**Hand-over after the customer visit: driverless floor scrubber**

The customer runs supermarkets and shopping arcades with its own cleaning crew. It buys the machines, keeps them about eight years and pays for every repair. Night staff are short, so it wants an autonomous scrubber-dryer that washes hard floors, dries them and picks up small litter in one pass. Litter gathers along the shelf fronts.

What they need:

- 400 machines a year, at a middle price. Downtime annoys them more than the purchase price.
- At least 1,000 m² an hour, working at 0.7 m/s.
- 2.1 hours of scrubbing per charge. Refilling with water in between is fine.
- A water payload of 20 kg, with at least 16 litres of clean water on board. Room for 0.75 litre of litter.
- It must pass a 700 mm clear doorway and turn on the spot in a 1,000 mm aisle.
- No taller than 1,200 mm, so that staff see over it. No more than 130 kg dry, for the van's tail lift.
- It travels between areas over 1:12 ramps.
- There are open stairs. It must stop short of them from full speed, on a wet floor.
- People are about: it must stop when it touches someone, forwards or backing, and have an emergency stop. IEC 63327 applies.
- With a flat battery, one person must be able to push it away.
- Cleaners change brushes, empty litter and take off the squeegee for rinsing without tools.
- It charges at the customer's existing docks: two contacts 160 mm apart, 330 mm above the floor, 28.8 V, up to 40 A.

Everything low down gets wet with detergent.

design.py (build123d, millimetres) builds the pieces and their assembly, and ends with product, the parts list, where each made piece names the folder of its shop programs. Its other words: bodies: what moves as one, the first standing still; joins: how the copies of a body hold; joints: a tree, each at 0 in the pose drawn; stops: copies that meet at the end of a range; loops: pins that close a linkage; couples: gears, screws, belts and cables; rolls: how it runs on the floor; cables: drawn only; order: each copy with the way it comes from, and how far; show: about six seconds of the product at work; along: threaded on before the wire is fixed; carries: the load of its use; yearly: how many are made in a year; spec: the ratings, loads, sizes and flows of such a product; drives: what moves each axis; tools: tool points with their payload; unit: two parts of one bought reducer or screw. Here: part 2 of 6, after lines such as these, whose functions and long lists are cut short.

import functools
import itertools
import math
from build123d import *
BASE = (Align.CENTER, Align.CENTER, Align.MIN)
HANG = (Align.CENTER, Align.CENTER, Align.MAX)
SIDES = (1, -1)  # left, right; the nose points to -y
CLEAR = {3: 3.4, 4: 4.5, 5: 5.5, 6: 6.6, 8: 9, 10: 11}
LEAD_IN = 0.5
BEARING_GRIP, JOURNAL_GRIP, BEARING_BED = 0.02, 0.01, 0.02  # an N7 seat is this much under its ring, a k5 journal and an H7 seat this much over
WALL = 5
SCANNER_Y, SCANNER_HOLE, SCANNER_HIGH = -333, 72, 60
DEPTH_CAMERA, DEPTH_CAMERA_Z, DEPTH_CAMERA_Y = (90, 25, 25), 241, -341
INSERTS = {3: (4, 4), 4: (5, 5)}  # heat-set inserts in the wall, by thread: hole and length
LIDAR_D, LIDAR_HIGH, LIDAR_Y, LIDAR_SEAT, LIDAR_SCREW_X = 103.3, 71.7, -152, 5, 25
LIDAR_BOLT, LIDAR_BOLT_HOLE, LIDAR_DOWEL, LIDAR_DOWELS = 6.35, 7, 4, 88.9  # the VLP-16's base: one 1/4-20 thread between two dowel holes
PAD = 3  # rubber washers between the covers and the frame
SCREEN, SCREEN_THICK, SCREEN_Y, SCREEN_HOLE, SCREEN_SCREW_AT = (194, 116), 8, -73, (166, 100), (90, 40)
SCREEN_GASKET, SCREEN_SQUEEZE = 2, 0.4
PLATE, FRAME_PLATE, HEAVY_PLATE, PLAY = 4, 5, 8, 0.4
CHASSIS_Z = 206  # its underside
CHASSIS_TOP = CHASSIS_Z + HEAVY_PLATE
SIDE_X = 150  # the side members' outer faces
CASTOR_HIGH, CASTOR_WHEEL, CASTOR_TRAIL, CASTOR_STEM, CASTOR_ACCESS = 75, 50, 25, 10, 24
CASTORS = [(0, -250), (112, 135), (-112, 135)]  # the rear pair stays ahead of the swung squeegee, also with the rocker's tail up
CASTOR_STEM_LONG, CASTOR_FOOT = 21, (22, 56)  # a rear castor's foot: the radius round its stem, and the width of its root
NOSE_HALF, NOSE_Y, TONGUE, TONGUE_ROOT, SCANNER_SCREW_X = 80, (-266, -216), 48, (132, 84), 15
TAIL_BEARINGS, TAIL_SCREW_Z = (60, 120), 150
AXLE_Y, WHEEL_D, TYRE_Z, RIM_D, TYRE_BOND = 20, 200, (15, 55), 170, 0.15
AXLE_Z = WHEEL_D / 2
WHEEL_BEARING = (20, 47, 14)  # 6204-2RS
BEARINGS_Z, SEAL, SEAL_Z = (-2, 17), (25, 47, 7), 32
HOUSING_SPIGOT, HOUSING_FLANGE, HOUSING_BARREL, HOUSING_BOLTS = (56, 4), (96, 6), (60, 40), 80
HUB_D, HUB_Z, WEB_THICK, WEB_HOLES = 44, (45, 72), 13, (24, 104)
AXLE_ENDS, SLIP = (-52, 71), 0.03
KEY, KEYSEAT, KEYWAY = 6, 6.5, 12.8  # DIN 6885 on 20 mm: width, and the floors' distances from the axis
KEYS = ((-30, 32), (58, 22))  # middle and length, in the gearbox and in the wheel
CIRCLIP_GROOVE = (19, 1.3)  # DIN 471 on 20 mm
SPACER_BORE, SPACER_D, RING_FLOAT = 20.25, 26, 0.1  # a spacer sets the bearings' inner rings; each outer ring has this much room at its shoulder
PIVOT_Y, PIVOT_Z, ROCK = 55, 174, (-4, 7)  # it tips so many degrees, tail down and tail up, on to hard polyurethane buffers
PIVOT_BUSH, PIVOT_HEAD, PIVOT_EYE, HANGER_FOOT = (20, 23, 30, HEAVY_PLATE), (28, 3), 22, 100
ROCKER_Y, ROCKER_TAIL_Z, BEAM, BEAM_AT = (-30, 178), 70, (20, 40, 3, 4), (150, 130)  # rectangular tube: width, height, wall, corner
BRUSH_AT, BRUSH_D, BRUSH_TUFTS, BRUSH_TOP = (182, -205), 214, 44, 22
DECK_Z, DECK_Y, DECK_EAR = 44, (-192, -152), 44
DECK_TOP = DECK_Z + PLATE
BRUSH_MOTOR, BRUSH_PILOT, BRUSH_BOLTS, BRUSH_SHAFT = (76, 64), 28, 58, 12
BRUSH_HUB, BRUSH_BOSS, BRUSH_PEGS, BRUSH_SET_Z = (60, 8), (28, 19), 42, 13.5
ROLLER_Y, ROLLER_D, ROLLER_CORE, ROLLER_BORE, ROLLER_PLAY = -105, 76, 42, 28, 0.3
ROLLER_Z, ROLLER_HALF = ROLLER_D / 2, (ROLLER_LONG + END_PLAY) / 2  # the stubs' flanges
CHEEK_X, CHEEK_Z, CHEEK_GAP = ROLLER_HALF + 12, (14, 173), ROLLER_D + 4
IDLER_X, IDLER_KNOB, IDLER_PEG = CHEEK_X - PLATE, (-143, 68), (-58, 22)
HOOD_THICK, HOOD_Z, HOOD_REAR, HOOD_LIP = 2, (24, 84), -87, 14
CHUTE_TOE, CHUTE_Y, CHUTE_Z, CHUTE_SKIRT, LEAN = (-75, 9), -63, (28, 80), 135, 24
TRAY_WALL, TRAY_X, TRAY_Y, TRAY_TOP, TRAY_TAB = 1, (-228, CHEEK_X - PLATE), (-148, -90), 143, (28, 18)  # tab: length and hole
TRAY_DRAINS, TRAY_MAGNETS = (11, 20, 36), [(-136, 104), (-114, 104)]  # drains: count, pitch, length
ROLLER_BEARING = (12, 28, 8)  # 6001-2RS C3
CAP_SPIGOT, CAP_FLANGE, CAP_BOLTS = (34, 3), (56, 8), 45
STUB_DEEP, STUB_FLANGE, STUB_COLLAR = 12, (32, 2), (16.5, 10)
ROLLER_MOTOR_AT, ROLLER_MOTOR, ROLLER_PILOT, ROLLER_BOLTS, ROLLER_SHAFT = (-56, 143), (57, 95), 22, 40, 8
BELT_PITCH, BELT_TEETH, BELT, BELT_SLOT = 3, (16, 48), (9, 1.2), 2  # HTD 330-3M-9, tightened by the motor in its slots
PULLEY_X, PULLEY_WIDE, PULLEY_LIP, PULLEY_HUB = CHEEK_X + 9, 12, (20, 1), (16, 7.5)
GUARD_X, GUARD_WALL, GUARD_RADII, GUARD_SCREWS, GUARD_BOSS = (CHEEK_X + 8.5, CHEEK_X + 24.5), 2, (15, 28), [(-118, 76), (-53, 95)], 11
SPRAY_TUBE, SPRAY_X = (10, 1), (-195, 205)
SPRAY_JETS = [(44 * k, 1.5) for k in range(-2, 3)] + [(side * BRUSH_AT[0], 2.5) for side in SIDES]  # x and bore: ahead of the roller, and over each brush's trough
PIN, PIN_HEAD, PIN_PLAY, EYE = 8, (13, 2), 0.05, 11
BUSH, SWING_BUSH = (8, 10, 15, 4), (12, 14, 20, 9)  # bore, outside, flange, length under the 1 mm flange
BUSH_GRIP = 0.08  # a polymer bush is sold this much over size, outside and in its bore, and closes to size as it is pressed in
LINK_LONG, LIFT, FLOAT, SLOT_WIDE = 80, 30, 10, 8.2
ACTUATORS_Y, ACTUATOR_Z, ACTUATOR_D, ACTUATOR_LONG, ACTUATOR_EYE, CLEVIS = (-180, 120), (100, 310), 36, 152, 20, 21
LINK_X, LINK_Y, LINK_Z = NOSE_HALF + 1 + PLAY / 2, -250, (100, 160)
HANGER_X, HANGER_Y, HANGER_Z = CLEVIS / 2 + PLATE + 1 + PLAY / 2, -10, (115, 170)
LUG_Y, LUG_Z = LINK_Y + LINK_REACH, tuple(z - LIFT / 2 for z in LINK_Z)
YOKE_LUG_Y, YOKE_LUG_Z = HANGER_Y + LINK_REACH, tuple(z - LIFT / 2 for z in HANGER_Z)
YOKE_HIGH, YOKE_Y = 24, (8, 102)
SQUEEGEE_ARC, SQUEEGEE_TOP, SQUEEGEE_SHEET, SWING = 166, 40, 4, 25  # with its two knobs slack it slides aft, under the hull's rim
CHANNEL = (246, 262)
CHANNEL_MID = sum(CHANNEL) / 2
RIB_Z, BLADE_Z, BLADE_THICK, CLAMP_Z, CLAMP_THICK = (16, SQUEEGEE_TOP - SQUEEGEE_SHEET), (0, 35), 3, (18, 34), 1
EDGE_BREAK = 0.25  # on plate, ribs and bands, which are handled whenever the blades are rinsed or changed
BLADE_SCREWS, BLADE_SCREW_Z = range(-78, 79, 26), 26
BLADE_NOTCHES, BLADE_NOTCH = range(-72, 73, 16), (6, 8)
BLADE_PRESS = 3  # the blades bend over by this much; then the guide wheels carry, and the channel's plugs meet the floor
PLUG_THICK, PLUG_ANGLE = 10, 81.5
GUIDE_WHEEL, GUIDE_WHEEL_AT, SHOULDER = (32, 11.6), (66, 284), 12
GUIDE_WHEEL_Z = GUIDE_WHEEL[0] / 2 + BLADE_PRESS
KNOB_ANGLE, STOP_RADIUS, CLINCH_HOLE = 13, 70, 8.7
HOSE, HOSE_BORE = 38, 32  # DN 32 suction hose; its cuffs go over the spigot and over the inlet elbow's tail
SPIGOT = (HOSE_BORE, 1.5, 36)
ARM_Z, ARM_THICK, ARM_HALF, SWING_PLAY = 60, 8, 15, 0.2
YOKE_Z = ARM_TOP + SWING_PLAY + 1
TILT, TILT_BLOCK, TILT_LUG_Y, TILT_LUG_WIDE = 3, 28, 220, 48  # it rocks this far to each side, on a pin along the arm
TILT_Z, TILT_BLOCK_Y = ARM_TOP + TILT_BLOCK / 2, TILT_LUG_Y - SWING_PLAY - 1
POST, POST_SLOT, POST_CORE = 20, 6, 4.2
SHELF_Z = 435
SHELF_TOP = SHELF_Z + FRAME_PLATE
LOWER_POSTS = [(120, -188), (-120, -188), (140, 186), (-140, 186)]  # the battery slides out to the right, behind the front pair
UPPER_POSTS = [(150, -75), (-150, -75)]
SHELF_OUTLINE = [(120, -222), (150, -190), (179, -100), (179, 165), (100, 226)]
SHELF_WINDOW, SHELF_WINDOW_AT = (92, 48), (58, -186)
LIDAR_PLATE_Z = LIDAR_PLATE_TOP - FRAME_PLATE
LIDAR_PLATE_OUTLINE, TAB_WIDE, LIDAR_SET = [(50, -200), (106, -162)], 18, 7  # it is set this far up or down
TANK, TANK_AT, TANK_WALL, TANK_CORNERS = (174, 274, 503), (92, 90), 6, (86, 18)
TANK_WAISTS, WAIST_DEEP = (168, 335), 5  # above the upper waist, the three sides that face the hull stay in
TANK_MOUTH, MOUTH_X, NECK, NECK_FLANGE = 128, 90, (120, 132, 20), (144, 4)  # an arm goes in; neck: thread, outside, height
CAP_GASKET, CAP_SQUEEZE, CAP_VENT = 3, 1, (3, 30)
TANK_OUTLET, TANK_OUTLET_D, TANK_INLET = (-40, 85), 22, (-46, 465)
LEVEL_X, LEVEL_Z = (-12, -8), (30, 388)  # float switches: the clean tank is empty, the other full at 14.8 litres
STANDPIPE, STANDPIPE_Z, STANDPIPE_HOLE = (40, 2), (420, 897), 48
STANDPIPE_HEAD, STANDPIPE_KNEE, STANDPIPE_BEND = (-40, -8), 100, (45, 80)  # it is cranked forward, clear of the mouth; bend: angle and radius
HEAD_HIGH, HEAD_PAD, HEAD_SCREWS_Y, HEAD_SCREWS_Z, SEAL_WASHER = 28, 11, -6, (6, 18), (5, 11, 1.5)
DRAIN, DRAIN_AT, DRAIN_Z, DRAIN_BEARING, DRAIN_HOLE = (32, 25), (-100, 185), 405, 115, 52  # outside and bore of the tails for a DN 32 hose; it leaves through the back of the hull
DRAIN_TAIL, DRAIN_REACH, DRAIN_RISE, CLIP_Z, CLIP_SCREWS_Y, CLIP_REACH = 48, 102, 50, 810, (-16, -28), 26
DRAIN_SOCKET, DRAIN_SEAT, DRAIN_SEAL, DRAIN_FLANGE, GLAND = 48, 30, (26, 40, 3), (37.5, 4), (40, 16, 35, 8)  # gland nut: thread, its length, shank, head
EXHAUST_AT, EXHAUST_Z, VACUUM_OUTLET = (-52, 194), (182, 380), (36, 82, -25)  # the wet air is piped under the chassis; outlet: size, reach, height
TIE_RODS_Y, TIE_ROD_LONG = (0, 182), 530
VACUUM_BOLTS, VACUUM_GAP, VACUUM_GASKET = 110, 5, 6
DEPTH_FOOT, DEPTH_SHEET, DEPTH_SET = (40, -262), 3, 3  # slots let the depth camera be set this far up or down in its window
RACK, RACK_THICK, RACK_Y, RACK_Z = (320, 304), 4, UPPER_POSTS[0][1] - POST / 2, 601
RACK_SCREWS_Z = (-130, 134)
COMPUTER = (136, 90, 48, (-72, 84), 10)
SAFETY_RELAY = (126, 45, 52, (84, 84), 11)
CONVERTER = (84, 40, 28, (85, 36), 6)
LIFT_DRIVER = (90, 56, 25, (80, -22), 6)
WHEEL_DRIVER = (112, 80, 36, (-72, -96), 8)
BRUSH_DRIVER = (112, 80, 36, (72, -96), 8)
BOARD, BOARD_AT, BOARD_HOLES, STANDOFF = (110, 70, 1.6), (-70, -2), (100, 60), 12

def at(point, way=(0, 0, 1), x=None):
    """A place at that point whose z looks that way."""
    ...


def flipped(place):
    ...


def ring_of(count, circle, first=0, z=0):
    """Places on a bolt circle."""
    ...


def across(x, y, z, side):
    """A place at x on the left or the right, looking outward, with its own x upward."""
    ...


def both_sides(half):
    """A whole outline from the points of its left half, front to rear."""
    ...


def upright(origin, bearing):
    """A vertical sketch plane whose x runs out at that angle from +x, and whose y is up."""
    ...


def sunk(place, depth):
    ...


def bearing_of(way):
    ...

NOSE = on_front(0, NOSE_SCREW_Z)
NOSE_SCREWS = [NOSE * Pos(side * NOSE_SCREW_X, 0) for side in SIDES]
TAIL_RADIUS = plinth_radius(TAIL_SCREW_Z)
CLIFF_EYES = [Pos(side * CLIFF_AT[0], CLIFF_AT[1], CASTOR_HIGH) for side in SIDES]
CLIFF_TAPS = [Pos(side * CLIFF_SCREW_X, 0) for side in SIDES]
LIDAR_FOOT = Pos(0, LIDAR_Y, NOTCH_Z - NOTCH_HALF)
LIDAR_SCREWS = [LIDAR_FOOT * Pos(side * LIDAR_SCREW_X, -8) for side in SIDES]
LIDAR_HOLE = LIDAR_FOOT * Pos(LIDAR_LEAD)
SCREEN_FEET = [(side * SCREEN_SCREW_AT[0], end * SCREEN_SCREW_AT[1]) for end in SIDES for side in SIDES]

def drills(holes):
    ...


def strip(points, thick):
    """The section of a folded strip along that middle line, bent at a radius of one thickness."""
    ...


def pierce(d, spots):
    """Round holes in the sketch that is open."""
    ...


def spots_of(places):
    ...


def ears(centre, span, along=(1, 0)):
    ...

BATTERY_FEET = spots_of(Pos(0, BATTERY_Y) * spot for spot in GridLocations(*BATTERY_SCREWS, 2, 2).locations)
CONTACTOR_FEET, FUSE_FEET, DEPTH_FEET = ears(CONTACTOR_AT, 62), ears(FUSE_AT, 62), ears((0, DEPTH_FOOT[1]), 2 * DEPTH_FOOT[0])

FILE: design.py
def make_side_member():
    """One side of the rocker. Its top edges lie flat on the buffers at the ends of the rocking. Its origin is on the axle; x runs to the rear and y up."""
    (front, rear), half, tail, pivot = (y - AXLE_Y for y in ROCKER_Y), HOUSING_FLANGE[0] / 2 + 2, ROCKER_TAIL_Z - AXLE_Z, Vector(PIVOT_Y - AXLE_Y, PIVOT_Z - AXLE_Z)

    def top(x, tip):
        return x, pivot.Y + PIVOT_EYE / math.cos(math.radians(tip)) - (x - pivot.X) * math.tan(math.radians(tip))

    ridge = top(pivot.X + PIVOT_EYE * math.tan(math.radians(sum(ROCK) / 2)), ROCK[0])
    with BuildPart() as part:
        with BuildSketch() as plan:
            Polygon((front, -half), (half, -half), (half + 30, tail), (rear, tail), top(rear, ROCK[1]), ridge, top(front, ROCK[0]), align=None)
            fillet(plan.vertices().group_by(Axis.Y)[0], 24)
            fillet(plan.vertices().filter_by(lambda v: v.Y > 0 or v.X > rear - 1), 5)
            Circle(HOUSING_SPIGOT[0] / 2 + 0.15, mode=Mode.SUBTRACT)
            pierce(CLEAR[6], spots_of(ring_of(4, HOUSING_BOLTS, 45)))
            pierce(PIVOT_BUSH[0], [pivot])
        extrude(amount=HEAVY_PLATE, dir=(0, 0, 1))
    return part.part


BEAM_LONG = 2 * (SIDE_X - HEAVY_PLATE)


def make_cross_beam():
    wide, high, wall, corner = BEAM
    with BuildPart() as part:
        with BuildSketch():
            RectangleRounded(wide, high, corner)
            RectangleRounded(wide - 2 * wall, high - 2 * wall, corner - wall, mode=Mode.SUBTRACT)
        extrude(amount=BEAM_LONG)
    return part.part


def make_rocker_hanger():
    """Its origin is on the pivot."""
    top = CHASSIS_Z - PIVOT_Z
    with BuildPart() as part:
        with BuildSketch() as plan:
            Polygon(*both_sides([(PIVOT_EYE - 6, -PIVOT_EYE), (HANGER_FOOT / 2, top - 6), (HANGER_FOOT / 2, top)]), align=None)
            fillet(plan.vertices().group_by(Axis.Y)[0], PIVOT_EYE - 2)
            Circle(PIVOT_BUSH[1] / 2, mode=Mode.SUBTRACT)
        extrude(amount=HEAVY_PLATE, dir=(0, 0, 1))
    return part.part


def ear_line(place, level, inset, root, tail, thick):
    """The plane and the middle line of a tab that is folded down from a plate at that level to lie behind a cover's screw."""
    plane = Plane(sunk(place, inset + thick / 2))
    lean = plane.z_dir.Z / math.hypot(plane.z_dir.X, plane.z_dir.Y)
    rise = level - plane.origin.Z
    return upright(plane.origin, bearing_of(plane.z_dir)), [(-lean * rise - root, rise), (-lean * rise, rise), (lean * tail, -tail)]


def make_nose_bracket():
    """Carries the front castor, the links' pivots and, on its tongue, the scanner, the cliff sensors and the hull's nose. Its origin is on the castor's seat."""
    own, half, high = Pos(*CASTORS[0], CASTOR_HIGH).inverse(), NOSE_HALF - PLATE / 2, CHASSIS_Z - CASTOR_HIGH
    channel = strip([(-half, high), (-half, PLATE / 2), (half, PLATE / 2), (half, high)], PLATE)
    plane, line = ear_line(own * NOSE, PLATE / 2, WALL + PAD, 115, 7, PLATE)
    tongue = strip(line, PLATE)
    with BuildPart() as part:
        with BuildSketch(Plane.XZ.offset(CASTORS[0][1] - NOSE_Y[1])):
            add(channel)
        extrude(amount=NOSE_Y[1] - NOSE_Y[0], dir=(0, -1, 0))
        with BuildSketch(plane):
            add(tongue)
        extrude(amount=TONGUE / 2, both=True)
        with BuildSketch(Plane.XY) as root:
            with Locations((0, NOSE_Y[0] - CASTORS[0][1])):
                Rectangle(*TONGUE_ROOT, align=(Align.CENTER, Align.MAX))
            fillet(root.vertices().group_by(Axis.Y)[0], 6)
        extrude(amount=PLATE, dir=(0, 0, 1))
        Cylinder(CLEAR[CASTOR_STEM] / 2, 20, mode=Mode.SUBTRACT)
        with Locations([own * Pos(side * SCANNER_SCREW_X, SCANNER_Y, CASTOR_HIGH) for side in SIDES]):
            Cylinder(CLEAR[4] / 2, 20, mode=Mode.SUBTRACT)
        with Locations([own * eye * tap for eye in CLIFF_EYES for tap in CLIFF_TAPS]):
            Cylinder(CLEAR[4] / 2, 20, mode=Mode.SUBTRACT)
        with Locations([own * across(0, LINK_Y, z, 1) for z in LINK_Z]):
            Cylinder(PIN / 2, 200, mode=Mode.SUBTRACT)
        with Locations([own * place for place in NOSE_SCREWS]):
            Cylinder(2, 24, mode=Mode.SUBTRACT)
    return part.part


def make_castor_foot():
    """Its origin is on the castor's stem, and x runs out to the side member."""
    (radius, wide), root = CASTOR_FOOT, SIDE_X - HEAVY_PLATE - CASTORS[1][0]
    with BuildPart() as part:
        with BuildSketch() as plan:
            Polygon((-radius, -radius + 4), (root, -wide / 2), (root, wide / 2), (-radius, radius - 4), align=None)
            fillet(plan.vertices().group_by(Axis.X)[0], radius - 2)
            Circle(CLEAR[CASTOR_STEM] / 2, mode=Mode.SUBTRACT)
        extrude(amount=HEAVY_PLATE, dir=(0, 0, 1))
    return part.part


def make_tail_bracket():
    """Its x runs out from the swing pin's axis."""
    face, level = TAIL_RADIUS - WALL - PAD - FRAME_PLATE / 2, CHASSIS_Z - FRAME_PLATE / 2
    section = strip([(face - 66, level), (face - 26, level), (face, level - 26), (face, TAIL_SCREW_Z - 12)], FRAME_PLATE)
    with BuildPart() as part:
        with BuildSketch(Plane.XZ):
            add(section)
        extrude(amount=14, both=True)
        with Locations(at((face, 0, TAIL_SCREW_Z), (1, 0, 0))):
            Cylinder(2.5, 20, mode=Mode.SUBTRACT)
    return part.part


def lug(outline, eyes, rounded, slot=None):
    """A flat lug with reamed pin holes, and a slot that runs down from an actuator's pin; the corners near them are rounded."""
    with BuildPart() as part:
        with BuildSketch() as plan:
            Polygon(*outline, align=None)
            fillet(plan.vertices().filter_by(rounded), EYE - 1)
            if eyes:
                pierce(PIN, eyes)
            if slot:
                with Locations((slot[0], slot[1] - FLOAT)):
                    SlotOverall(2 * FLOAT + PIN, SLOT_WIDE, rotation=90, mode=Mode.SUBTRACT)
        extrude(amount=PLATE, dir=(0, 0, 1))
    return part.part


def make_actuator_cheek():
    """A gallows on the chassis plate, from which an actuator hangs; its origin is on the pin, and x runs away from the actuator."""
    foot, clear = CHASSIS_TOP - ACTUATOR_Z[1], ACTUATOR_D / 2 + 3
    return lug([(-EYE, -EYE), (clear, -EYE), (clear, foot), (clear + 26, foot), (clear + 26, EYE), (-EYE, EYE)], [(0, 0)], lambda v: v.Y > foot + 1)


def make_yoke_hanger():
    top = CHASSIS_Z - HANGER_Z[0]
    return lug([(-EYE, -EYE), (EYE, -EYE), (EYE + 16, top), (-EYE - 16, top)], [(0, 0), (0, HANGER_Z[1] - HANGER_Z[0])], lambda v: v.Y < 0)


def make_yoke_cheek():
    """Takes the rear ends of two links and the actuator's pin; its origin is on the lower link's pin."""
    foot, rise, pin = YOKE_Z - YOKE_LUG_Z[0], YOKE_LUG_Z[1] - YOKE_LUG_Z[0], (ACTUATORS_Y[1] - YOKE_LUG_Y, ACTUATOR_Z[0] - YOKE_LUG_Z[0])
    outline = [(-EYE - 16, foot), (pin[0] + EYE + 1, foot), (pin[0] + EYE + 1, pin[1] + EYE), (EYE + 12, pin[1] + EYE), (EYE, rise + EYE), (-EYE, rise + EYE)]
    return lug(outline, [(0, 0), (0, rise)], lambda v: v.Y > foot + 1, pin)


def make_link_lug():
    foot, rise = DECK_TOP - LUG_Z[0], LUG_Z[1] - LUG_Z[0]
    return lug([(-18, foot), (18, foot), (EYE, rise + EYE), (-EYE, rise + EYE)], [(0, 0), (0, rise)], lambda v: v.Y > 0)


def make_lift_lug():
    foot = DECK_TOP - ACTUATOR_Z[0]
    return lug([(-EYE, foot), (26, foot), (EYE + 2, EYE), (-EYE, EYE)], [], lambda v: v.Y > 0, (0, 0))


def make_link():
    with BuildPart() as part:
        with BuildSketch():
            with Locations((LINK_LONG / 2, 0)):
                SlotCenterToCenter(LINK_LONG, 2 * EYE)
            pierce(BUSH[1], [(0, 0), (LINK_LONG, 0)])
        extrude(amount=PLATE)
    return part.part


BRUSHES_AT = [(side * BRUSH_AT[0], BRUSH_AT[1]) for side in SIDES]


def make_deck_plate():
    x, y = BRUSH_AT
    with BuildPart() as part:
        with BuildSketch() as plan:
            Polygon(*both_sides([(105, DECK_Y[0]), (x - 30, y - DECK_EAR), (x + DECK_EAR, y - DECK_EAR), (x + DECK_EAR, y + 38), (CHEEK_X + 40, DECK_Y[1])]), align=None)
            fillet(plan.vertices().filter_by(lambda v: abs(v.X) > x), DECK_EAR - 4)
            fillet(plan.vertices().filter_by(lambda v: abs(v.X) < x - 10), 20)
            pierce(BRUSH_PILOT + 0.4, BRUSHES_AT)
            pierce(CLEAR[5], spots_of(Pos(spot) * bolt for spot in BRUSHES_AT for bolt in ring_of(3, BRUSH_BOLTS, 90)))
        extrude(amount=PLATE, dir=(0, 0, 1))
    return part.part


CAP_TAPS = spots_of(Pos(ROLLER_Y, ROLLER_Z) * bolt for bolt in ring_of(3, CAP_BOLTS, 90))


MAGNET, PEG, PEG_HOLE = (10, 3), (5, 14), 4.98
HOOD_X, HOOD_FRONT, TRAY_FLOOR = (PLATE - IDLER_X, CHEEK_X - PLATE), DECK_Y[1] + HOOD_THICK / 2, HOOD_Z[1] + HOOD_THICK / 2


def leaning(y, z, top):
    """The point at that height on a line that leans forward from y, z as the chute does."""
    return y - (top - z) * math.tan(math.radians(LEAN)), top


def make_drive_cheek():
    """An end wall of the roller's housing, with x and y as the robot's y and z."""
    (y, z), (low, high), half = ROLLER_MOTOR_AT, CHEEK_Z, ROLLER_MOTOR[0] // 2
    with BuildPart() as part:
        with BuildSketch() as plan:
            Polygon((DECK_Y[1], low), (y, low), (y + half, z - half), (y + half, high), (DECK_Y[1], high), align=None)
            fillet(plan.vertices(), 2)
            pierce(CAP_SPIGOT[0] + 0.3, [(ROLLER_Y, ROLLER_Z)])
            pierce(4, CAP_TAPS + GUARD_SCREWS)
            pierce(MAGNET[0] + 0.2, TRAY_MAGNETS)
            with Locations(ROLLER_MOTOR_AT):
                SlotCenterToCenter(BELT_SLOT, ROLLER_PILOT + 0.3, rotation=90, mode=Mode.SUBTRACT)
                with PolarLocations(ROLLER_BOLTS / 2, 4, rotate=False):
                    SlotCenterToCenter(BELT_SLOT, CLEAR[4], rotation=90, mode=Mode.SUBTRACT)
        extrude(amount=PLATE, dir=(0, 0, 1))
    return part.part


def make_idler_cheek():
    """The roller passes through its gap, which is open below, and the debris tray through its window."""
    (low, high), front, rear, sill = CHEEK_Z, DECK_Y[1], IDLER_PEG[0] + 8, (TRAY_Y[1] + 1.7, TRAY_FLOOR)
    with BuildSketch() as window:
        Polygon((TRAY_Y[0] - 2, TRAY_FLOOR), sill, leaning(*sill, TRAY_TOP + 2), (TRAY_Y[0] - 2, TRAY_TOP + 2), align=None)
        fillet(window.vertices(), 0.8)
    with BuildPart() as part:
        with BuildSketch() as plan:
            Polygon((front, low), (rear, low), (rear, 60), leaning(rear, 60, high), (front - 10, high), (front - 10, DECK_TOP), (front, DECK_TOP), align=None)
            fillet(plan.vertices().filter_by(lambda v: abs(v.Y - DECK_TOP) > 1), 2)
            with Locations((ROLLER_Y, 0)):
                SlotCenterToCenter(ROLLER_D, CHEEK_GAP, rotation=90, mode=Mode.SUBTRACT)
            add(window.sketch, mode=Mode.SUBTRACT)
            pierce(CLINCH_HOLE, [IDLER_KNOB])
            pierce(PEG_HOLE, [IDLER_PEG])
        extrude(amount=PLATE, dir=(0, 0, 1))
    return part.part


def make_idler_plate():
    """Shuts that gap and carries the idler's bearing. A peg locates it, and a star knob holds it; its rear edge passes the tyre."""
    front, rear, low, top = DECK_Y[1] + 1, IDLER_PEG[0] + 7, CHEEK_Z[0], IDLER_KNOB[1] + 12
    with BuildPart() as part:
        with BuildSketch() as plan:
            Polygon((front, low), (rear, low), (rear, 28), (rear - 13, 42), (rear - 25, 66), (ROLLER_Y + 13, top), (front, top), align=None)
            fillet(plan.vertices(), 5)
            pierce(CAP_SPIGOT[0] + 0.3, [(ROLLER_Y, ROLLER_Z)])
            pierce(4, CAP_TAPS)
            pierce(PEG[0] + 0.3, [IDLER_PEG])
            pierce(6.3, [IDLER_KNOB])
        extrude(amount=PLATE, dir=(0, 0, 1))
    return part.part


def between_cheeks(line):
    """A folded sheet from cheek to cheek, along that middle line in y and z."""
    section = strip(line, HOOD_THICK)
    with BuildPart() as part:
        with BuildSketch(Plane.YZ.offset(HOOD_X[0])):
            add(section)
        extrude(amount=HOOD_X[1] - HOOD_X[0], dir=(1, 0, 0))
    return part.part


def drained(blank, wide):
    """A row of slots through the tray's floor, or through the hood under it."""
    count, pitch, long = TRAY_DRAINS
    with BuildPart() as part:
        add(blank)
        with BuildSketch(Plane((0, sum(TRAY_Y) / 2, TRAY_FLOOR))):
            with GridLocations(pitch, 0, count, 1):
                SlotOverall(long, wide, rotation=90)
        extrude(amount=2 * HOOD_THICK, both=True, mode=Mode.SUBTRACT)
    return part.part


def make_hood():
    """The debris tray slides on its top, under the lip at its rear."""
    low, high = HOOD_Z
    return drained(between_cheeks([(HOOD_FRONT, low), (HOOD_FRONT, high), (HOOD_REAR, high), leaning(HOOD_REAR, high, high + HOOD_LIP)]), 6)


CHUTE_TOP = CHEEK_Z[1] - HOOD_THICK / 2


def make_chute():
    low, knee = CHUTE_Z
    return between_cheeks([CHUTE_TOE, (CHUTE_Y, low), (CHUTE_Y, knee), leaning(CHUTE_Y, knee, CHUTE_TOP), (HOOD_FRONT, CHUTE_TOP), (HOOD_FRONT, CHUTE_SKIRT)])


def make_debris_tray():
    """Folded from magnetic stainless sheet; two magnets in the drive cheek hold it home. Water leaves by its slots and its open corners."""
    (outer, inner), (front, rear), (tab, hole), half = TRAY_X, TRAY_Y, TRAY_TAB, TRAY_WALL / 2
    floor, top = TRAY_FLOOR + half, TRAY_TOP - half
    trough = strip([(front, floor), (rear, floor), leaning(rear, floor, top)], TRAY_WALL)
    ends = strip([(outer - tab, top), (outer + half, top), (outer + half, floor), (inner - half, floor), (inner - half, TRAY_TOP)], TRAY_WALL)
    root = (rear - 3, floor + 3)
    neck = leaning(*root, top - 3)
    with BuildPart() as part:
        with BuildSketch(Plane.XZ):
            add(ends)
        extrude(amount=-DECK_Y[0], dir=(0, -1, 0))
        with BuildSketch(Plane.YZ):
            Polygon((front, TRAY_FLOOR), (root[0], TRAY_FLOOR), root, neck, (neck[0], TRAY_TOP), (front, TRAY_TOP), align=None)
        extrude(amount=tab - outer, both=True, mode=Mode.INTERSECT)
        with BuildSketch(Plane.YZ.offset(outer + 2 * TRAY_WALL)):
            add(trough)
        extrude(amount=inner - outer - 4 * TRAY_WALL, dir=(1, 0, 0))
        with Locations((outer - tab / 2, (front + neck[0]) / 2, top)):
            Cylinder(hole / 2, 2 * TRAY_WALL, mode=Mode.SUBTRACT)
    return drained(part.part, 2)


def make_tray_front():
    with BuildPart() as part:
        with BuildSketch():
            RectangleRounded(TRAY_X[1] - TRAY_X[0], TRAY_TOP - TRAY_FLOOR, 1)
        extrude(amount=TRAY_WALL)
    return part.part


def make_spray_bar():
    with BuildPart() as part:
        with BuildSketch(Plane.YZ.offset(SPRAY_X[0])):
            Circle(SPRAY_TUBE[0] / 2)
            Circle(SPRAY_TUBE[0] / 2 - SPRAY_TUBE[1], mode=Mode.SUBTRACT)
        extrude(amount=SPRAY_X[1] - SPRAY_X[0])
        for x, bore in SPRAY_JETS:
            with Locations((x, 0)):
                Cylinder(bore / 2, SPRAY_TUBE[0], align=HANG, mode=Mode.SUBTRACT)
    return part.part


def make_depth_camera_bracket():
    back, thick = DEPTH_CAMERA_Y + DEPTH_CAMERA[2], DEPTH_SHEET
    section = strip([(DEPTH_FOOT[1] + 8, thick / 2), (back + thick / 2, thick / 2), (back + thick / 2, DEPTH_CAMERA_Z - CHASSIS_TOP + 12)], thick)
    with BuildPart() as part:
        with BuildSketch(Plane.YZ):
            add(section)
        extrude(amount=DEPTH_FOOT[0] + 9, both=True)
        with Locations(*DEPTH_FEET):
            Cylinder(CLEAR[4] / 2, 20, mode=Mode.SUBTRACT)
        with BuildSketch(), Locations((0, DEPTH_FOOT[1] + 8)):
            RectangleRounded(CLEVIS + 2 * PLATE + 7, 24, 3)  # passes the actuator's cheeks on its way in
        extrude(amount=thick, mode=Mode.SUBTRACT)
        with BuildSketch(Plane.XZ.offset(-back)):
            with Locations([(place.position.X, DEPTH_CAMERA_Z - CHASSIS_TOP) for place in DEPTH_SCREWS]):
                SlotCenterToCenter(2 * DEPTH_SET, CLEAR[3], rotation=90)
            with Locations((0, DEPTH_CAMERA_Z - CHASSIS_TOP)):
                Circle(6)
        extrude(amount=10, both=True, mode=Mode.SUBTRACT)
    return part.part


DEPTH_SCREWS = [at((side * 22.5, DEPTH_CAMERA_Y + DEPTH_CAMERA[2] + DEPTH_SHEET, DEPTH_CAMERA_Z), (0, 1, 0)) for side in SIDES]
TANKS = [Pos(*TANK_AT, SHELF_TOP), Location((-TANK_AT[0], TANK_AT[1], SHELF_TOP), (0, 0, 180))]  # clean, recovery
OUTLET_AT = (TANK_AT[0] + TANK_OUTLET[0], TANK_AT[1] + TANK_OUTLET[1])
VACUUM_AT = (-TANK_AT[0], TANK_AT[1])
VACUUM_SCREWS = spots_of(Pos(VACUUM_AT) * bolt for bolt in ring_of(3, VACUUM_BOLTS, 90))


def countersunk(blank, size, spots):
    with BuildPart() as part:
        add(blank)
        with Locations([(*spot, FRAME_PLATE) for spot in spots]):
            CounterSinkHole(CLEAR[size] / 2, 1.12 * size, FRAME_PLATE + 1, 90)
    return part.part


def make_shelf():
    with BuildPart() as part:
        with BuildSketch() as plan:
            Polygon(*both_sides(SHELF_OUTLINE), align=None)
            fillet(plan.vertices(), 40)
            with Locations([(side * SHELF_WINDOW_AT[0], SHELF_WINDOW_AT[1]) for side in SIDES]):
                RectangleRounded(*SHELF_WINDOW, 12, mode=Mode.SUBTRACT)
            pierce(STANDPIPE_HOLE + 12, [VACUUM_AT])
            pierce(TANK_OUTLET_D + 12, [OUTLET_AT])
            with Locations(Location(DRAIN_AT, DRAIN_BEARING)):
                SlotCenterPoint((40, 0), (0, 0), DRAIN[0] + 12, mode=Mode.SUBTRACT)
                with Locations((DRAIN_TAIL, 0)):
                    RectangleRounded(DRAIN_TAIL, DRAIN_SOCKET + 4, 3, mode=Mode.SUBTRACT)
            pierce(10, BATTERY_FEET)  # for the key
            pierce(CLEAR[5], UPPER_POSTS)
            pierce(6, [(0, y) for y in TIE_RODS_Y])
        extrude(amount=FRAME_PLATE, dir=(0, 0, 1))
    return countersunk(countersunk(part.part, 5, LOWER_POSTS), 4, VACUUM_SCREWS)


def make_lidar_plate():
    """Its two slotted tabs lie on the electronics plate, under that plate's upper screws."""
    face, screw, half = RACK_Y - RACK_THICK - FRAME_PLATE / 2, RACK_Z + RACK_SCREWS_Z[1] - LIDAR_PLATE_Z, FRAME_PLATE / 2
    rear, x = face - 1.5 * FRAME_PLATE, UPPER_POSTS[0][0]
    tab = strip([(rear - 2, half), (face, half), (face, screw - LIDAR_SET - 9)], FRAME_PLATE)
    with BuildPart() as part:
        with BuildSketch() as plan:
            Polygon(*both_sides([*LIDAR_PLATE_OUTLINE, (x + TAB_WIDE / 2, rear - 5), (x + TAB_WIDE / 2, rear)]), align=None)
            fillet(plan.vertices().filter_by(lambda v: v.Y < rear - 10), 10)
            pierce(CLEAR[5], spots_of(LIDAR_SCREWS))
            pierce(LIDAR_BOLT_HOLE, [(0, LIDAR_Y)])
            pierce(30, spots_of([LIDAR_HOLE]))
        extrude(amount=FRAME_PLATE, dir=(0, 0, 1))
        with BuildSketch(Plane.YZ.offset(x), Plane.YZ.offset(-x)):
            add(tab)
        extrude(amount=TAB_WIDE / 2, both=True)
        with BuildSketch(Plane.XZ.offset(-face)):
            with Locations((x, screw), (-x, screw)):
                SlotCenterToCenter(2 * LIDAR_SET, CLEAR[5], rotation=90)
        extrude(amount=FRAME_PLATE, both=True, mode=Mode.SUBTRACT)
    return part.part


BOXES = (COMPUTER, SAFETY_RELAY, CONVERTER, LIFT_DRIVER, WHEEL_DRIVER, BRUSH_DRIVER)
BOX_FEET = [spot for wide, high, deep, centre, sockets in BOXES for spot in ears(centre, wide + 12)]

BOARD_FEET = spots_of(Pos(BOARD_AT) * spot for spot in GridLocations(*BOARD_HOLES, 2, 2).locations)
RACK_FEET = [(x, z) for x, y in UPPER_POSTS for z in RACK_SCREWS_Z]


def make_electronics_plate():
    with BuildPart() as part:
        with BuildSketch():
            RectangleRounded(*RACK, 6)
            pierce(CLEAR[5], RACK_FEET)
            pierce(4, BOX_FEET)
            pierce(4.2, BOARD_FEET)
        extrude(amount=RACK_THICK)
    return part.part


def make_tank_clamp():
    with BuildPart() as part:
        with BuildSketch():
            RectangleRounded(110, 26, 8)
            Circle(CLEAR[6] / 2, mode=Mode.SUBTRACT)
        extrude(amount=PLATE)
    return part.part


DOWELS_AT, DOWEL_HOLE = ears((0, 0), LIDAR_DOWELS), LIDAR_DOWEL - 0.02


def make_lidar_seat():
    with BuildPart() as part:
        with BuildSketch():
            SlotOverall(LIDAR_D - 1, 52)
            pierce(5, spots_of(LIDAR_FOOT.inverse() * place for place in LIDAR_SCREWS))
            pierce(DOWEL_HOLE, DOWELS_AT)
            Circle(LIDAR_BOLT_HOLE / 2, mode=Mode.SUBTRACT)
        extrude(amount=LIDAR_SEAT)
    return part.part


def make_control_board():
    with BuildPart() as part:
        with BuildSketch():
            Rectangle(*BOARD[:2])
            with GridLocations(*BOARD_HOLES, 2, 2):
                Circle(1.6, mode=Mode.SUBTRACT)
        extrude(amount=BOARD[2])
    return part.part


def post_section():
    """A 20 x 20 profile with four 6 mm T-slots."""
    half, mouth = POST / 2, POST_SLOT / 2
    side = [(half, -half), (half, -mouth), (half - 2, -mouth), (half - 2, -5.5), (half - 3.2, -5.5), (half - 6, -2.7)]
    side += [(x, -y) for x, y in reversed(side[1:])]
    return [tuple(round(c, 3) for c in tuple(Vector(point).rotate(Axis.Z, turn))[:2]) for turn in (0, 90, 180, 270) for point in side]


POST_THREAD = 15
LOWER_POST_LONG, UPPER_POST_LONG = SHELF_Z - CHASSIS_TOP, RACK_Z + RACK[1] / 2 - SHELF_TOP


def post(long, ends):
    with BuildPart() as part:
        with BuildSketch():
            Polygon(*post_section(), align=None)
            Circle(POST_CORE / 2, mode=Mode.SUBTRACT)
        extrude(amount=long)
        with Locations([Pos(), flipped(Pos(0, 0, long))][:ends]):
            Cylinder(2.5, POST_THREAD, align=BASE, mode=Mode.SUBTRACT)
    return part.part


def make_lower_post():
    return post(LOWER_POST_LONG, 2)


def make_upper_post():
    return post(UPPER_POST_LONG, 1)


# ---------------------------------------------------------------- turned pieces; sections are (diameter, z), anticlockwise
def turned(*corners, broken=()):
    """Revolves a half section about z; the corners whose numbers are listed get a lead-in."""
    points = [Vector(d / 2, z) for d, z in corners]
    with BuildPart() as part:
        with BuildSketch(Plane.XZ) as section:
            Polygon(*points, align=None)
            if broken:
                chamfer([v for v in section.vertices() if any((Vector(v) - points[k]).length < 1e-6 for k in broken)], LEAD_IN)
        revolve(axis=Axis.Z)
    return part.part


def make_bearing_housing():
    (spigot, deep), (flange, thick), (barrel, long) = HOUSING_SPIGOT, HOUSING_FLANGE, HOUSING_BARREL
    seat, shoulder, inner, outer = WHEEL_BEARING[1] + BEARING_BED, WHEEL_BEARING[1] - 6, BEARINGS_Z[0] + WHEEL_BEARING[2] + RING_FLOAT, BEARINGS_Z[1] - RING_FLOAT
    blank = turned((seat, -deep), (spigot, -deep), (spigot, 0), (flange, 0), (flange, thick), (barrel, thick), (barrel, long), (seat, long),
                   (seat, outer), (shoulder, outer), (shoulder, inner), (seat, inner), broken=(0, 1, 3, 4, 6, 7))
    with BuildPart() as part:
        add(blank)
        with Locations(ring_of(4, HOUSING_BOLTS, 45)):
            Cylinder(CLEAR[6] / 2, 2 * long, mode=Mode.SUBTRACT)
    return part.part


def make_bearing_spacer():
    return sleeve(SPACER_BORE, SPACER_D, BEARINGS_Z[1] - BEARINGS_Z[0] - WHEEL_BEARING[2])


AXLE_THREAD, AXLE_DRILLED = 18, 23


def make_axle():
    (inner, outer), journal, collar = AXLE_ENDS, WHEEL_BEARING[0], BEARINGS_Z[1] + WHEEL_BEARING[2]
    seat, tight, (groove_d, groove_wide), clip = journal - SLIP, journal + JOURNAL_GRIP, CIRCLIP_GROOVE, BEARINGS_Z[0]
    blank = turned((0, inner), (seat, inner), (seat, clip - groove_wide), (groove_d, clip - groove_wide), (groove_d, clip), (tight, clip), (tight, collar),
                   (SEAL[0], collar), (SEAL[0], HUB_Z[0]), (seat, HUB_Z[0]), (seat, outer), (8, outer), (8, outer - AXLE_THREAD), (6.8, outer - AXLE_THREAD),
                   (6.8, outer - AXLE_DRILLED), (0, outer - AXLE_DRILLED - 2), broken=(1, 7, 8, 10))
    with BuildPart() as part:
        add(blank)
        for middle, long in KEYS:
            with BuildSketch(Plane.YZ.offset(KEYSEAT)):
                with Locations((0, middle)):
                    SlotOverall(long, KEY, rotation=90)
            extrude(amount=10, mode=Mode.SUBTRACT)
    return part.part


def make_wheel_centre():
    bore, (inner, outer), web = WHEEL_BEARING[0], HUB_Z, HUB_Z[0] + WEB_THICK
    blank = turned((RIM_D - 14, TYRE_Z[0]), (RIM_D, TYRE_Z[0]), (RIM_D, TYRE_Z[1]), (RIM_D + 6, TYRE_Z[1]), (RIM_D + 6, web), (HUB_D, web), (HUB_D, outer),
                   (bore, outer), (bore, inner), (RIM_D - 14, inner), broken=(0, 1, 4, 6, 8))
    with BuildPart() as part:
        add(blank)
        with Locations((0, 0, inner)):
            Box(KEYWAY, KEY, outer - inner, align=(Align.MIN, Align.CENTER, Align.MIN), mode=Mode.SUBTRACT)
        with Locations(ring_of(6, WEB_HOLES[1], z=inner)):
            Cylinder(WEB_HOLES[0] / 2, WEB_THICK, align=BASE, mode=Mode.SUBTRACT)
    return part.part


def make_brush_hub():
    (disc, thick), (boss, high) = BRUSH_HUB, BRUSH_BOSS
    blank = turned((BRUSH_SHAFT, 0), (disc, 0), (disc, thick), (boss, thick), (boss, high), (BRUSH_SHAFT, high), broken=(1, 2, 4, 5))
    with BuildPart() as part:
        add(blank)
        with Locations(ring_of(2, BRUSH_PEGS)):
            Cylinder(MAGNET[0] / 2 + 0.05, MAGNET[1], align=BASE, mode=Mode.SUBTRACT)
        with Locations(ring_of(2, BRUSH_PEGS, 90)):
            Cylinder(PEG_HOLE / 2, thick, align=BASE, mode=Mode.SUBTRACT)
        with Locations(at((0, 0, BRUSH_SET_Z), (1, 0, 0))):
            Cylinder(2.5, boss, align=BASE, mode=Mode.SUBTRACT)
    return part.part


def make_roller_bearing_cap():
    (spigot, deep), (flange, thick), seat, floor = CAP_SPIGOT, CAP_FLANGE, ROLLER_BEARING[1] - BEARING_GRIP, ROLLER_BEARING[2] - 2
    blank = turned((seat, -deep), (spigot, -deep), (spigot, 0), (flange, 0), (flange, thick), (seat - 5, thick), (seat - 5, floor), (seat, floor), broken=(0, 1, 3, 4))
    with BuildPart() as part:
        add(blank)
        with Locations(ring_of(3, CAP_BOLTS, 0, thick)):
            CounterSinkHole(CLEAR[4] / 2, 1.12 * 4, thick + 1, 90)
    return part.part


STUB_JOURNAL = STUB_COLLAR[1] + ROLLER_BEARING[2]
STUB_END = PULLEY_X + PULLEY_WIDE - ROLLER_HALF
STUB_DOG, STUB_FLATS = ROLLER_BORE - ROLLER_PLAY, (9, ROLLER_BEARING[0] / 2 - 1)


def stub(*tip):
    """A short shaft with a flatted dog for the roller's core; z = 0 is the roller's end."""
    (flange, thick), (collar, long), journal = STUB_FLANGE, STUB_COLLAR, ROLLER_BEARING[0] + JOURNAL_GRIP
    blank = turned((0, -STUB_DEEP), (STUB_DOG, -STUB_DEEP), (STUB_DOG, 0), (flange, 0), (flange, thick), (collar, thick), (collar, long), (journal, long), (journal, STUB_JOURNAL + 1), *tip, broken=(1, 7 + len(tip)))
    return flatted(blank, STUB_FLATS[0], -STUB_DEEP, 0)


def make_idler_stub():
    return stub((0, STUB_JOURNAL + 1))


def make_drive_stub():
    seat = ROLLER_BEARING[0] - SLIP
    return flatted(stub((seat, STUB_JOURNAL + 1.5), (seat, STUB_END), (0, STUB_END)), STUB_FLATS[1], STUB_END - PULLEY_WIDE, STUB_END)


def belt_loop(small_radius, large_radius):
    """The outline round both pulleys, with x and y as the robot's y and z."""
    small, large = Vector(ROLLER_MOTOR_AT), Vector(ROLLER_Y, ROLLER_Z)
    way = (small - large).normalized()
    turn = math.degrees(math.acos((large_radius - small_radius) / (small - large).length))
    left, right = (way.rotate(Axis.Z, side * turn) for side in SIDES)
    with BuildSketch() as loop:
        with BuildLine():
            ThreePointArc(small + right * small_radius, small + way * small_radius, small + left * small_radius)
            Line(small + left * small_radius, large + left * large_radius)
            ThreePointArc(large + left * large_radius, large - way * large_radius, large + right * large_radius)
            Line(large + right * large_radius, small + right * small_radius)
        make_face()
    return loop.sketch


def make_belt_guard():
    """A cup that stands off the cheek on two bosses, so that water runs out; z = 0 is the cheek's face."""
    mouth, face = (x - CHEEK_X for x in GUARD_X)
    outside, inside = belt_loop(*GUARD_RADII), belt_loop(*(radius - GUARD_WALL for radius in GUARD_RADII))
    with BuildPart() as part:
        with BuildSketch(Plane.XY.offset(mouth)):
            add(outside)
        extrude(amount=face - mouth)
        with Locations(*GUARD_SCREWS):
            Cylinder(GUARD_BOSS / 2, face, align=BASE)
            Cylinder(CLEAR[4] / 2, face, align=BASE, mode=Mode.SUBTRACT)
        with BuildSketch():
            add(inside)
        extrude(amount=face - GUARD_WALL, mode=Mode.SUBTRACT)
    return part.part


E_CLIPS = {8: (6, 12, 0.7), 12: (9, 18.5, 1.1)}  # DIN 6799 by the pin's size: groove, outside, thickness
GROOVES = {8: (6, 0.75), 12: (9, 1.15), 20: CIRCLIP_GROOVE}  # diameter and width
LINK_GRIP, CLEVIS_GRIP = 2 * PLATE + 1 + 1.5 * PLAY, CLEVIS + 2 * PLATE + PLAY
SWING_GRIP = YOKE_Z + YOKE_HIGH + 1 + SWING_PLAY / 2 - ARM_Z
PIVOT_GRIP = 2 * HEAVY_PLATE + 1 + 2 * PLAY


def pin(grip, size=PIN, head=PIN_HEAD, play=PIN_PLAY):
    """A headed pin, grooved for its clip; the shank points to -z."""
    d, (groove_d, wide) = size - play, GROOVES[size]
    far = grip + wide
    return turned((0, -far - 2.5), (d, -far - 2.5), (d, -far), (groove_d, -far), (groove_d, -grip), (d, -grip), (d, 0), (head[0], 0), head, (0, head[1]), broken=(1, 8))


def make_pivot_pin():
    """Pressed into the side member, through the hanger's bush."""
    return pin(PIVOT_GRIP, PIVOT_BUSH[0], PIVOT_HEAD, -2 * JOURNAL_GRIP)


def make_link_pin():
    return pin(LINK_GRIP)


def make_clevis_pin():
    return pin(CLEVIS_GRIP)


def make_swing_pin():
    return pin(SWING_GRIP, SWING_BUSH[0], (20, 3))


def sleeve(bore, outside, long):
    with BuildPart() as part:
        with BuildSketch():
            Circle(outside / 2)
            Circle(bore / 2, mode=Mode.SUBTRACT)
        extrude(amount=long)
    return part.part


def make_cap_gasket():
    return sleeve(NECK[0] - 2.5, NECK[1] + 2, CAP_GASKET)


def make_screen_gasket():
    with BuildPart() as part:
        with BuildSketch():
            RectangleRounded(SCREEN[0] - 1, SCREEN[1] - 1, 15.5)
            RectangleRounded(*SCREEN_HOLE, 8, mode=Mode.SUBTRACT)
            pierce(CLEAR[4], SCREEN_FEET)
        extrude(amount=SCREEN_GASKET)
    return part.part


def make_vacuum_gasket():
    return sleeve(STANDPIPE[0] - 1.5, 80, VACUUM_GASKET)


def piped(corners, radius, outside, bore):
    """A pipe over those corners in x and z, bent to that radius."""
    with BuildPart() as part:
        with BuildLine(Plane.XZ) as path:
            FilletPolyline(*corners, radius=radius)
        with BuildSketch(Plane(path.line @ 0, z_dir=path.line % 0)):
            Circle(outside / 2)
            Circle(bore / 2, mode=Mode.SUBTRACT)
        sweep(path=path.line)
    return part.part


CRANK = Vector(STANDPIPE_HEAD) - Vector(VACUUM_AT)
CRANK_RISE, STANDPIPE_HIGH = CRANK.length / math.tan(math.radians(STANDPIPE_BEND[0])), STANDPIPE_Z[1] - STANDPIPE_Z[0]


def make_standpipe():
    corners = [(0, 0), (0, STANDPIPE_KNEE), (CRANK.length, STANDPIPE_KNEE + CRANK_RISE), (CRANK.length, STANDPIPE_HIGH)]
    return piped(corners, STANDPIPE_BEND[1], STANDPIPE[0], STANDPIPE[0] - 2 * STANDPIPE[1])


def make_exhaust_pipe():
    return sleeve(STANDPIPE[0] - 2 * STANDPIPE[1], STANDPIPE[0], EXHAUST_Z[1] - EXHAUST_Z[0])


def make_spigot():
    return sleeve(SPIGOT[0] - 2 * SPIGOT[1], SPIGOT[0], SPIGOT[2])


# ---------------------------------------------------------------- squeegee
def make_yoke():
    """Its origin is on the swing pin's axis, in its underside."""
    front, rear = (y - AXLE_Y for y in YOKE_Y)
    with BuildPart() as part:
        with BuildSketch():
            with Locations((0, (front + rear) / 2)):
                Rectangle(CLEVIS, rear - front)
            Circle(SWING_BUSH[1] / 2, mode=Mode.SUBTRACT)
            pierce(6, [(0, STOP_RADIUS)])
        extrude(amount=YOKE_HIGH)
    return part.part


KNOBS = [Rot(0, 0, side * KNOB_ANGLE) * Pos(0, CHANNEL_MID) for side in SIDES]


def make_squeegee_arm():
    """The slot's ends stop the swing against a shoulder screw in the yoke."""
    end = SWING - math.degrees(0.15 / STOP_RADIUS)
    with BuildPart() as part:
        with BuildSketch() as plan:
            Polygon(*both_sides([(ARM_HALF, -16), (43, 56), (38, 82), (ARM_HALF, 104), (ARM_HALF, TILT_LUG_Y + ARM_THICK)]), align=None)
            fillet(plan.vertices().filter_by(lambda v: v.Y < TILT_LUG_Y), 9)
            Circle(SWING_BUSH[0] / 2, mode=Mode.SUBTRACT)
            SlotArc(Edge.make_circle(STOP_RADIUS, start_angle=90 - end, end_angle=90 + end), PIN + 0.3, mode=Mode.SUBTRACT)
        extrude(amount=ARM_THICK, dir=(0, 0, 1))
    return part.part


def make_tilt_block():
    with BuildPart() as part:
        with BuildSketch():
            Rectangle(TILT_BLOCK, TILT_BLOCK)
            Circle(SWING_BUSH[1] / 2, mode=Mode.SUBTRACT)
        extrude(amount=YOKE_HIGH)
    return part.part


def make_tilt_lug():
    """Its origin is on the pin. The arm's end lies in its window, whose sides stop the rocking."""
    foot, half, drop = SQUEEGEE_TOP + PLATE - TILT_Z, TILT_LUG_WIDE / 2, TILT_Z - ARM_Z
    window = round(2 * (ARM_HALF * math.cos(math.radians(TILT)) + drop * math.sin(math.radians(TILT))), 1)
    with BuildPart() as part:
        with BuildSketch() as plan:
            Polygon(*both_sides([(half, foot), (half, -12), (12, 13)]), align=None)
            fillet(plan.vertices().filter_by(lambda v: v.Y > foot + 1), 9)
            Circle(SWING_BUSH[0] / 2, mode=Mode.SUBTRACT)
            with Locations((0, ARM_THICK / 2 - drop)):
                Rectangle(window, ARM_THICK + 3, mode=Mode.SUBTRACT)
        extrude(amount=ARM_THICK, dir=(0, 0, 1))
    return part.part


def make_squeegee_bracket():
    """A fork round the spigot, swept back past the rear castors; the knobs' slots are open aft."""
    x, y = spots_of(KNOBS)[1]
    neck = SPIGOT[0] / 2 + 5
    with BuildPart() as part:
        with BuildSketch() as plan:
            Polygon(*both_sides([(TILT_LUG_WIDE / 2 + 1, TILT_LUG_Y - 1), (x + 14, y - 10), (x + 14, y + 12), (neck + 6, y + 12), (neck - 6, CHANNEL_MID - neck + 2)]), align=None)
            fillet(plan.vertices(), 4)
            with Locations([(side * x, y + 10) for side in SIDES]):
                SlotCenterToCenter(20, CLEAR[6], rotation=90, mode=Mode.SUBTRACT)
        extrude(amount=PLATE, dir=(0, 0, 1))
    return part.part


def make_wheel_lug():
    """Its origin is on a guide wheel's axis."""
    top = RIB_Z[1] - GUIDE_WHEEL_Z
    with BuildPart() as part:
        with BuildSketch() as plan:
            with Locations((0, top)):
                Rectangle(18, top + 9, align=(Align.CENTER, Align.MAX))
            fillet(plan.vertices().group_by(Axis.Y)[0], 8)
            Circle(3, mode=Mode.SUBTRACT)
        extrude(amount=HEAVY_PLATE)
    return part.part


def squeegee_blank():
    with BuildPart() as part:
        with BuildSketch() as plan:
            with BuildLine():
                CenterArc((0, 0), CHANNEL_MID, 89 - SQUEEGEE_ARC / 2, SQUEEGEE_ARC + 2)
            trace(line_width=CHANNEL[1] - CHANNEL[0] + 18)
            with Locations([(side * (GUIDE_WHEEL_AT[0] - HEAVY_PLATE / 2 - 1), GUIDE_WHEEL_AT[1] + 13) for side in SIDES]):
                Rectangle(HEAVY_PLATE + 14, 45, align=(Align.CENTER, Align.MAX))
            with Locations((0, CHANNEL_MID)):
                Circle(SPIGOT[0] / 2 + 5)
            fillet(plan.vertices(), 3)
            with Locations((0, CHANNEL_MID)):
                SlotOverall(SPIGOT[0] - 2 * SPIGOT[1] - 1, CHANNEL[1] - CHANNEL[0], mode=Mode.SUBTRACT)
            pierce(CLINCH_HOLE, spots_of(KNOBS))
        extrude(amount=SQUEEGEE_SHEET, dir=(0, 0, 1))
    return part.part


def make_squeegee_plate():
    blank = squeegee_blank()
    with BuildPart() as part:
        add(blank)
        chamfer([edge for face in part.faces().filter_by(Plane.XY) for edge in face.outer_wire().edges()], EDGE_BREAK)
    return part.part


def radial(radius, angle, z):
    """A place on one of the squeegee's arcs, looking outward."""
    return Rot(0, 0, angle) * at((0, radius, z), (0, 1, 0), (1, 0, 0))


def arc_strip(inner, thick, heights, hole, notches=(), broken=False):
    with BuildPart() as part:
        with BuildSketch(upright((0, 0, 0), 90 - SQUEEGEE_ARC / 2)):
            with Locations((inner, heights[0])):
                Rectangle(thick, heights[1] - heights[0], align=Align.MIN)
        revolve(axis=Axis.Z, revolution_arc=SQUEEGEE_ARC)
        if broken:
            chamfer(part.edges(), EDGE_BREAK)
        with Locations([radial(inner, angle, BLADE_SCREW_Z) for angle in BLADE_SCREWS]):
            Cylinder(hole / 2, 12, mode=Mode.SUBTRACT)
        for angle in notches:
            with Locations(radial(inner, angle, 0)):
                Box(BLADE_NOTCH[0], 2 * BLADE_NOTCH[1], 12, mode=Mode.SUBTRACT)
    return part.part


FRONT_RIB, REAR_RIB = CHANNEL[0] - SQUEEGEE_SHEET, CHANNEL[1]  # inner radii
FRONT_BLADE, REAR_BLADE = FRONT_RIB - BLADE_THICK, REAR_RIB + SQUEEGEE_SHEET
FRONT_BAND, REAR_BAND = FRONT_BLADE - CLAMP_THICK, REAR_BLADE + BLADE_THICK


def make_front_rib():
    return arc_strip(FRONT_RIB, SQUEEGEE_SHEET, RIB_Z, 4, broken=True)


def make_rear_rib():
    return arc_strip(REAR_RIB, SQUEEGEE_SHEET, RIB_Z, 4, broken=True)


def make_front_blade():
    """Its notches let the water into the channel."""
    return arc_strip(FRONT_BLADE, BLADE_THICK, BLADE_Z, CLEAR[4], BLADE_NOTCHES)


def make_rear_blade():
    return arc_strip(REAR_BLADE, BLADE_THICK, BLADE_Z, CLEAR[4])


def make_channel_plug():
    """Shuts an end of the suction channel; x is the radius and y the height. It meets the floor when the blades are pressed, and its notch draws in the strip's edge."""
    (inner, outer), (step, top) = CHANNEL, RIB_Z
    with BuildPart() as part:
        with BuildSketch():
            Polygon((FRONT_RIB, BLADE_PRESS), (REAR_BLADE, BLADE_PRESS), (REAR_BLADE, step), (outer, step), (outer, top), (inner, top), (inner, step), (FRONT_RIB, step), align=None)
            with Locations((CHANNEL_MID, BLADE_PRESS)):
                Rectangle(BLADE_NOTCH[0], 2 * (BLADE_NOTCH[1] - BLADE_PRESS), mode=Mode.SUBTRACT)
        extrude(amount=PLUG_THICK)
    return part.part


def make_front_band():
    return arc_strip(FRONT_BAND, CLAMP_THICK, CLAMP_Z, CLEAR[4], broken=True)


def make_rear_band():
    return arc_strip(REAR_BAND, CLAMP_THICK, CLAMP_Z, CLEAR[4], broken=True)


# ---------------------------------------------------------------- tanks
@functools.cache
def tank_body(inset):
    """One mould serves both tanks: a D in plan, with two stiffening waists."""
    (wide, long, high), (low, upper), deep = TANK, TANK_WAISTS, WAIST_DEEP
    plans = [(inset, 0, 0), (low - 22, 0, 0), (low - 8, deep, deep), (low + 8, deep, deep), (low + 22, 0, 0),  # height, and how far the outer sides and the flat side stand in
             (upper - 22, 0, 0), (upper - 8, deep, deep), (upper + 8, deep, deep), (upper + 22, deep, 0), (high - inset, deep, 0)]
    with BuildPart() as part:
        for z, outer, flat in plans:
            with BuildSketch(Plane(((flat - outer) / 2, 0, z))) as plan:
                Rectangle(wide - 2 * inset - outer - flat, long - 2 * (inset + outer))
                fillet(plan.vertices().group_by(Axis.X)[-1], TANK_CORNERS[0] - inset - outer)
                fillet(plan.vertices().group_by(Axis.X)[0], TANK_CORNERS[1] - inset - outer)
        loft(ruled=True)
        fillet(part.faces().sort_by(Axis.Z)[0].edges() + part.faces().sort_by(Axis.Z)[-1].edges(), 10 - inset)
    return part.part


MOUTH = Pos(MOUTH_X - TANK_AT[0], 0, TANK[2])
CLEAN_OUTLET, CLEAN_LEVEL = flipped(Pos(TANK_OUTLET)), at((LEVEL_X[0], TANK[1] / 2, LEVEL_Z[0]), (0, 1, 0))
RECOVERY_INLET, RECOVERY_LEVEL = (at((x, WAIST_DEEP - TANK[1] / 2, z), (0, -1, 0), (1, 0, 0)) for x, z in (TANK_INLET, (LEVEL_X[1], LEVEL_Z[1])))
FLOAT_HEAD = Pos(*STANDPIPE_HEAD, STANDPIPE_Z[1])
HEAD_TAPS = [across(TANK[0] / 2 - TANK_AT[0] - TANK_WALL - STANDPIPE_HEAD[0], HEAD_SCREWS_Y, z, 1) for z in HEAD_SCREWS_Z]
HEAD_SCREWS = [FLOAT_HEAD * tap * Pos(0, 0, TANK_WALL) for tap in HEAD_TAPS]
CLEAN_PORTS = [(TANK_MOUTH, [MOUTH]), (TANK_OUTLET_D, [CLEAN_OUTLET, CLEAN_LEVEL])]
RECOVERY_PORTS = [
    (TANK_MOUTH, [MOUTH]),
    (TANK_OUTLET_D, [RECOVERY_LEVEL]),
    (CLEAR[5], [TANKS[1].inverse() * place for place in HEAD_SCREWS]),
    (HOSE, [RECOVERY_INLET]),
    (STANDPIPE_HOLE, [flipped(Pos())]),
    (DRAIN[0], [flipped(TANKS[1].inverse() * Pos(*DRAIN_AT, SHELF_TOP))]),
]


def tank(ports):
    outside, room = tank_body(0), tank_body(TANK_WALL)
    with BuildPart() as part:
        add(outside)
        add(room, mode=Mode.SUBTRACT)
        add(drills(ports), mode=Mode.SUBTRACT)
    return part.part


def make_clean_tank():
    return tank(CLEAN_PORTS)


def make_recovery_tank():
    return tank(RECOVERY_PORTS)


# ---------------------------------------------------------------- standard parts
CAP_HEADS = {4: (7, 3), 5: (8.5, 4), 6: (10, 5), LIDAR_BOLT: (9.5, 4.8)}  # ISO 4762 and ASME B18.3: head, key
BUTTON_HEADS = {2: (4, 1.6, 1.3), 3: (5.7, 1.65, 2), 4: (7.6, 2.2, 2.5), 5: (9.5, 2.75, 3), 6: (10.5, 3.3, 4), 8: (14, 4.4, 5), 10: (17.5, 5.5, 6)}  # ISO 7380 and 7045: head, height, key
WASHERS = {4: (4.3, 9, 0.8), 5: (5.3, 10, 1), 6: (6.4, 12, 1.6)}  # ISO 7089
NUTS = {4: (7, 5), 6: (10, 7), 10: (16, 11.4), 16: (22, 5), 22: (27, 5)}  # across flats, height


def socketed(blank, top, key):
    with BuildPart() as part:
        add(blank)
        with BuildSketch(Plane.XY.offset(top)):
            RegularPolygon(key / 2, 6, major_radius=False)
        extrude(amount=-0.6 * key, mode=Mode.SUBTRACT)
    return part.part


def shank(d, long):
    return [(0, -long), (0.78 * d, -long), (d, 0.11 * d - long)]


def cap_screw(d, long):
    head, key = CAP_HEADS[d]
    return socketed(turned(*shank(d, long), (d, 0), (head, 0), (head, 0.9 * d), (0.9 * head, d), (0, d)), d, key)


def button_screw(d, long):
    head, high, key = BUTTON_HEADS[d]
    return socketed(turned(*shank(d, long), (d, 0), (head, 0), (head, 0.15 * high), (0.8 * head, 0.6 * high), (0.5 * head, high), (0, high)), high, key)


def countersunk_screw(d, long):
    return socketed(turned(*shank(d, long), (d, -0.62 * d), (2.24 * d, 0), (0, 0)), 0, BUTTON_HEADS[d][2])


def set_screw(d, long):
    return socketed(turned(*shank(d, long), (d, 0), (0, 0)), 0, d / 2)


def shoulder_screw(long):
    """ISO 7379, 8 mm on M6; z = 0 is the shoulder's seat."""
    return socketed(turned(*shank(6, 11), (6, 0), (PIN, 0), (PIN, long), (13, long), (13, long + 5.5), (0, long + 5.5)), long + 5.5, 4)


def clinch_nut():
    return turned((6, -0.9), (CLINCH_HOLE, -0.9), (CLINCH_HOLE, 0), (11, 0), (11, 4), (6, 4))


def insert(d):
    hole, long = INSERTS[d]
    return turned((d, -long), (hole, -long), (hole, 0), (d, 0))


def nut(d):
    flats, high = NUTS[d]
    with BuildPart() as part:
        with BuildSketch():
            RegularPolygon(flats / 2, 6, major_radius=False)
            Circle(d / 2, mode=Mode.SUBTRACT)
        extrude(amount=high)
    return part.part


def rod(d, low, high):
    return turned((0, low), (d, low), (d, high), (0, high))


def open_ring(groove_d, outside, thick):
    """An E-clip or a circlip, open toward -x."""
    with BuildPart() as part:
        with BuildSketch():
            Circle(outside / 2)
            Circle(groove_d / 2, mode=Mode.SUBTRACT)
            Rectangle(outside, 0.85 * groove_d if groove_d < 12 else 3, align=(Align.MAX, Align.CENTER), mode=Mode.SUBTRACT)
        extrude(amount=thick)
    return part.part


def bearing_ring(bearing, inner):
    bore, outside, wide = bearing
    parting = bore + 0.32 * (outside - bore)
    return sleeve(bore, parting, wide) if inner else sleeve(parting + 0.2, outside, wide)


def flanged_bush(bore, outside, flange, long):
    return turned((bore, -1), (flange, -1), (flange, 0), (outside, 0), (outside, long), (bore, long))


def polymer_bush(bore, outside, flange, long):
    return flanged_bush(bore + BUSH_GRIP, outside + BUSH_GRIP, flange, long)


def grommet(bore, hole, thick):
    return turned((bore, -2), (hole + 6, -2), (hole + 6, 0), (hole, 0), (hole, thick), (hole + 6, thick), (hole + 6, thick + 2), (bore, thick + 2))


def cable_bush(hole, thick):
    return flanged_bush(hole - 4, hole + 0.3, hole + 4, thick)


def parallel_key(size, long):
    with BuildPart() as part:
        with BuildSketch(Plane.YZ):
            SlotOverall(long - 0.1, size - 0.02, rotation=90)
        extrude(amount=size)
    return part.part


def make_slot_nut():
    with BuildPart() as part:
        with BuildSketch(Plane.XZ):
            Polygon(*both_sides([(3.2, -5.2), (5.2, -3.2), (5.2, -2), (2.8, -2), (2.8, -0.6)]), align=None)
        extrude(amount=5, both=True)
        Cylinder(2.5, 20, mode=Mode.SUBTRACT)
    return part.part
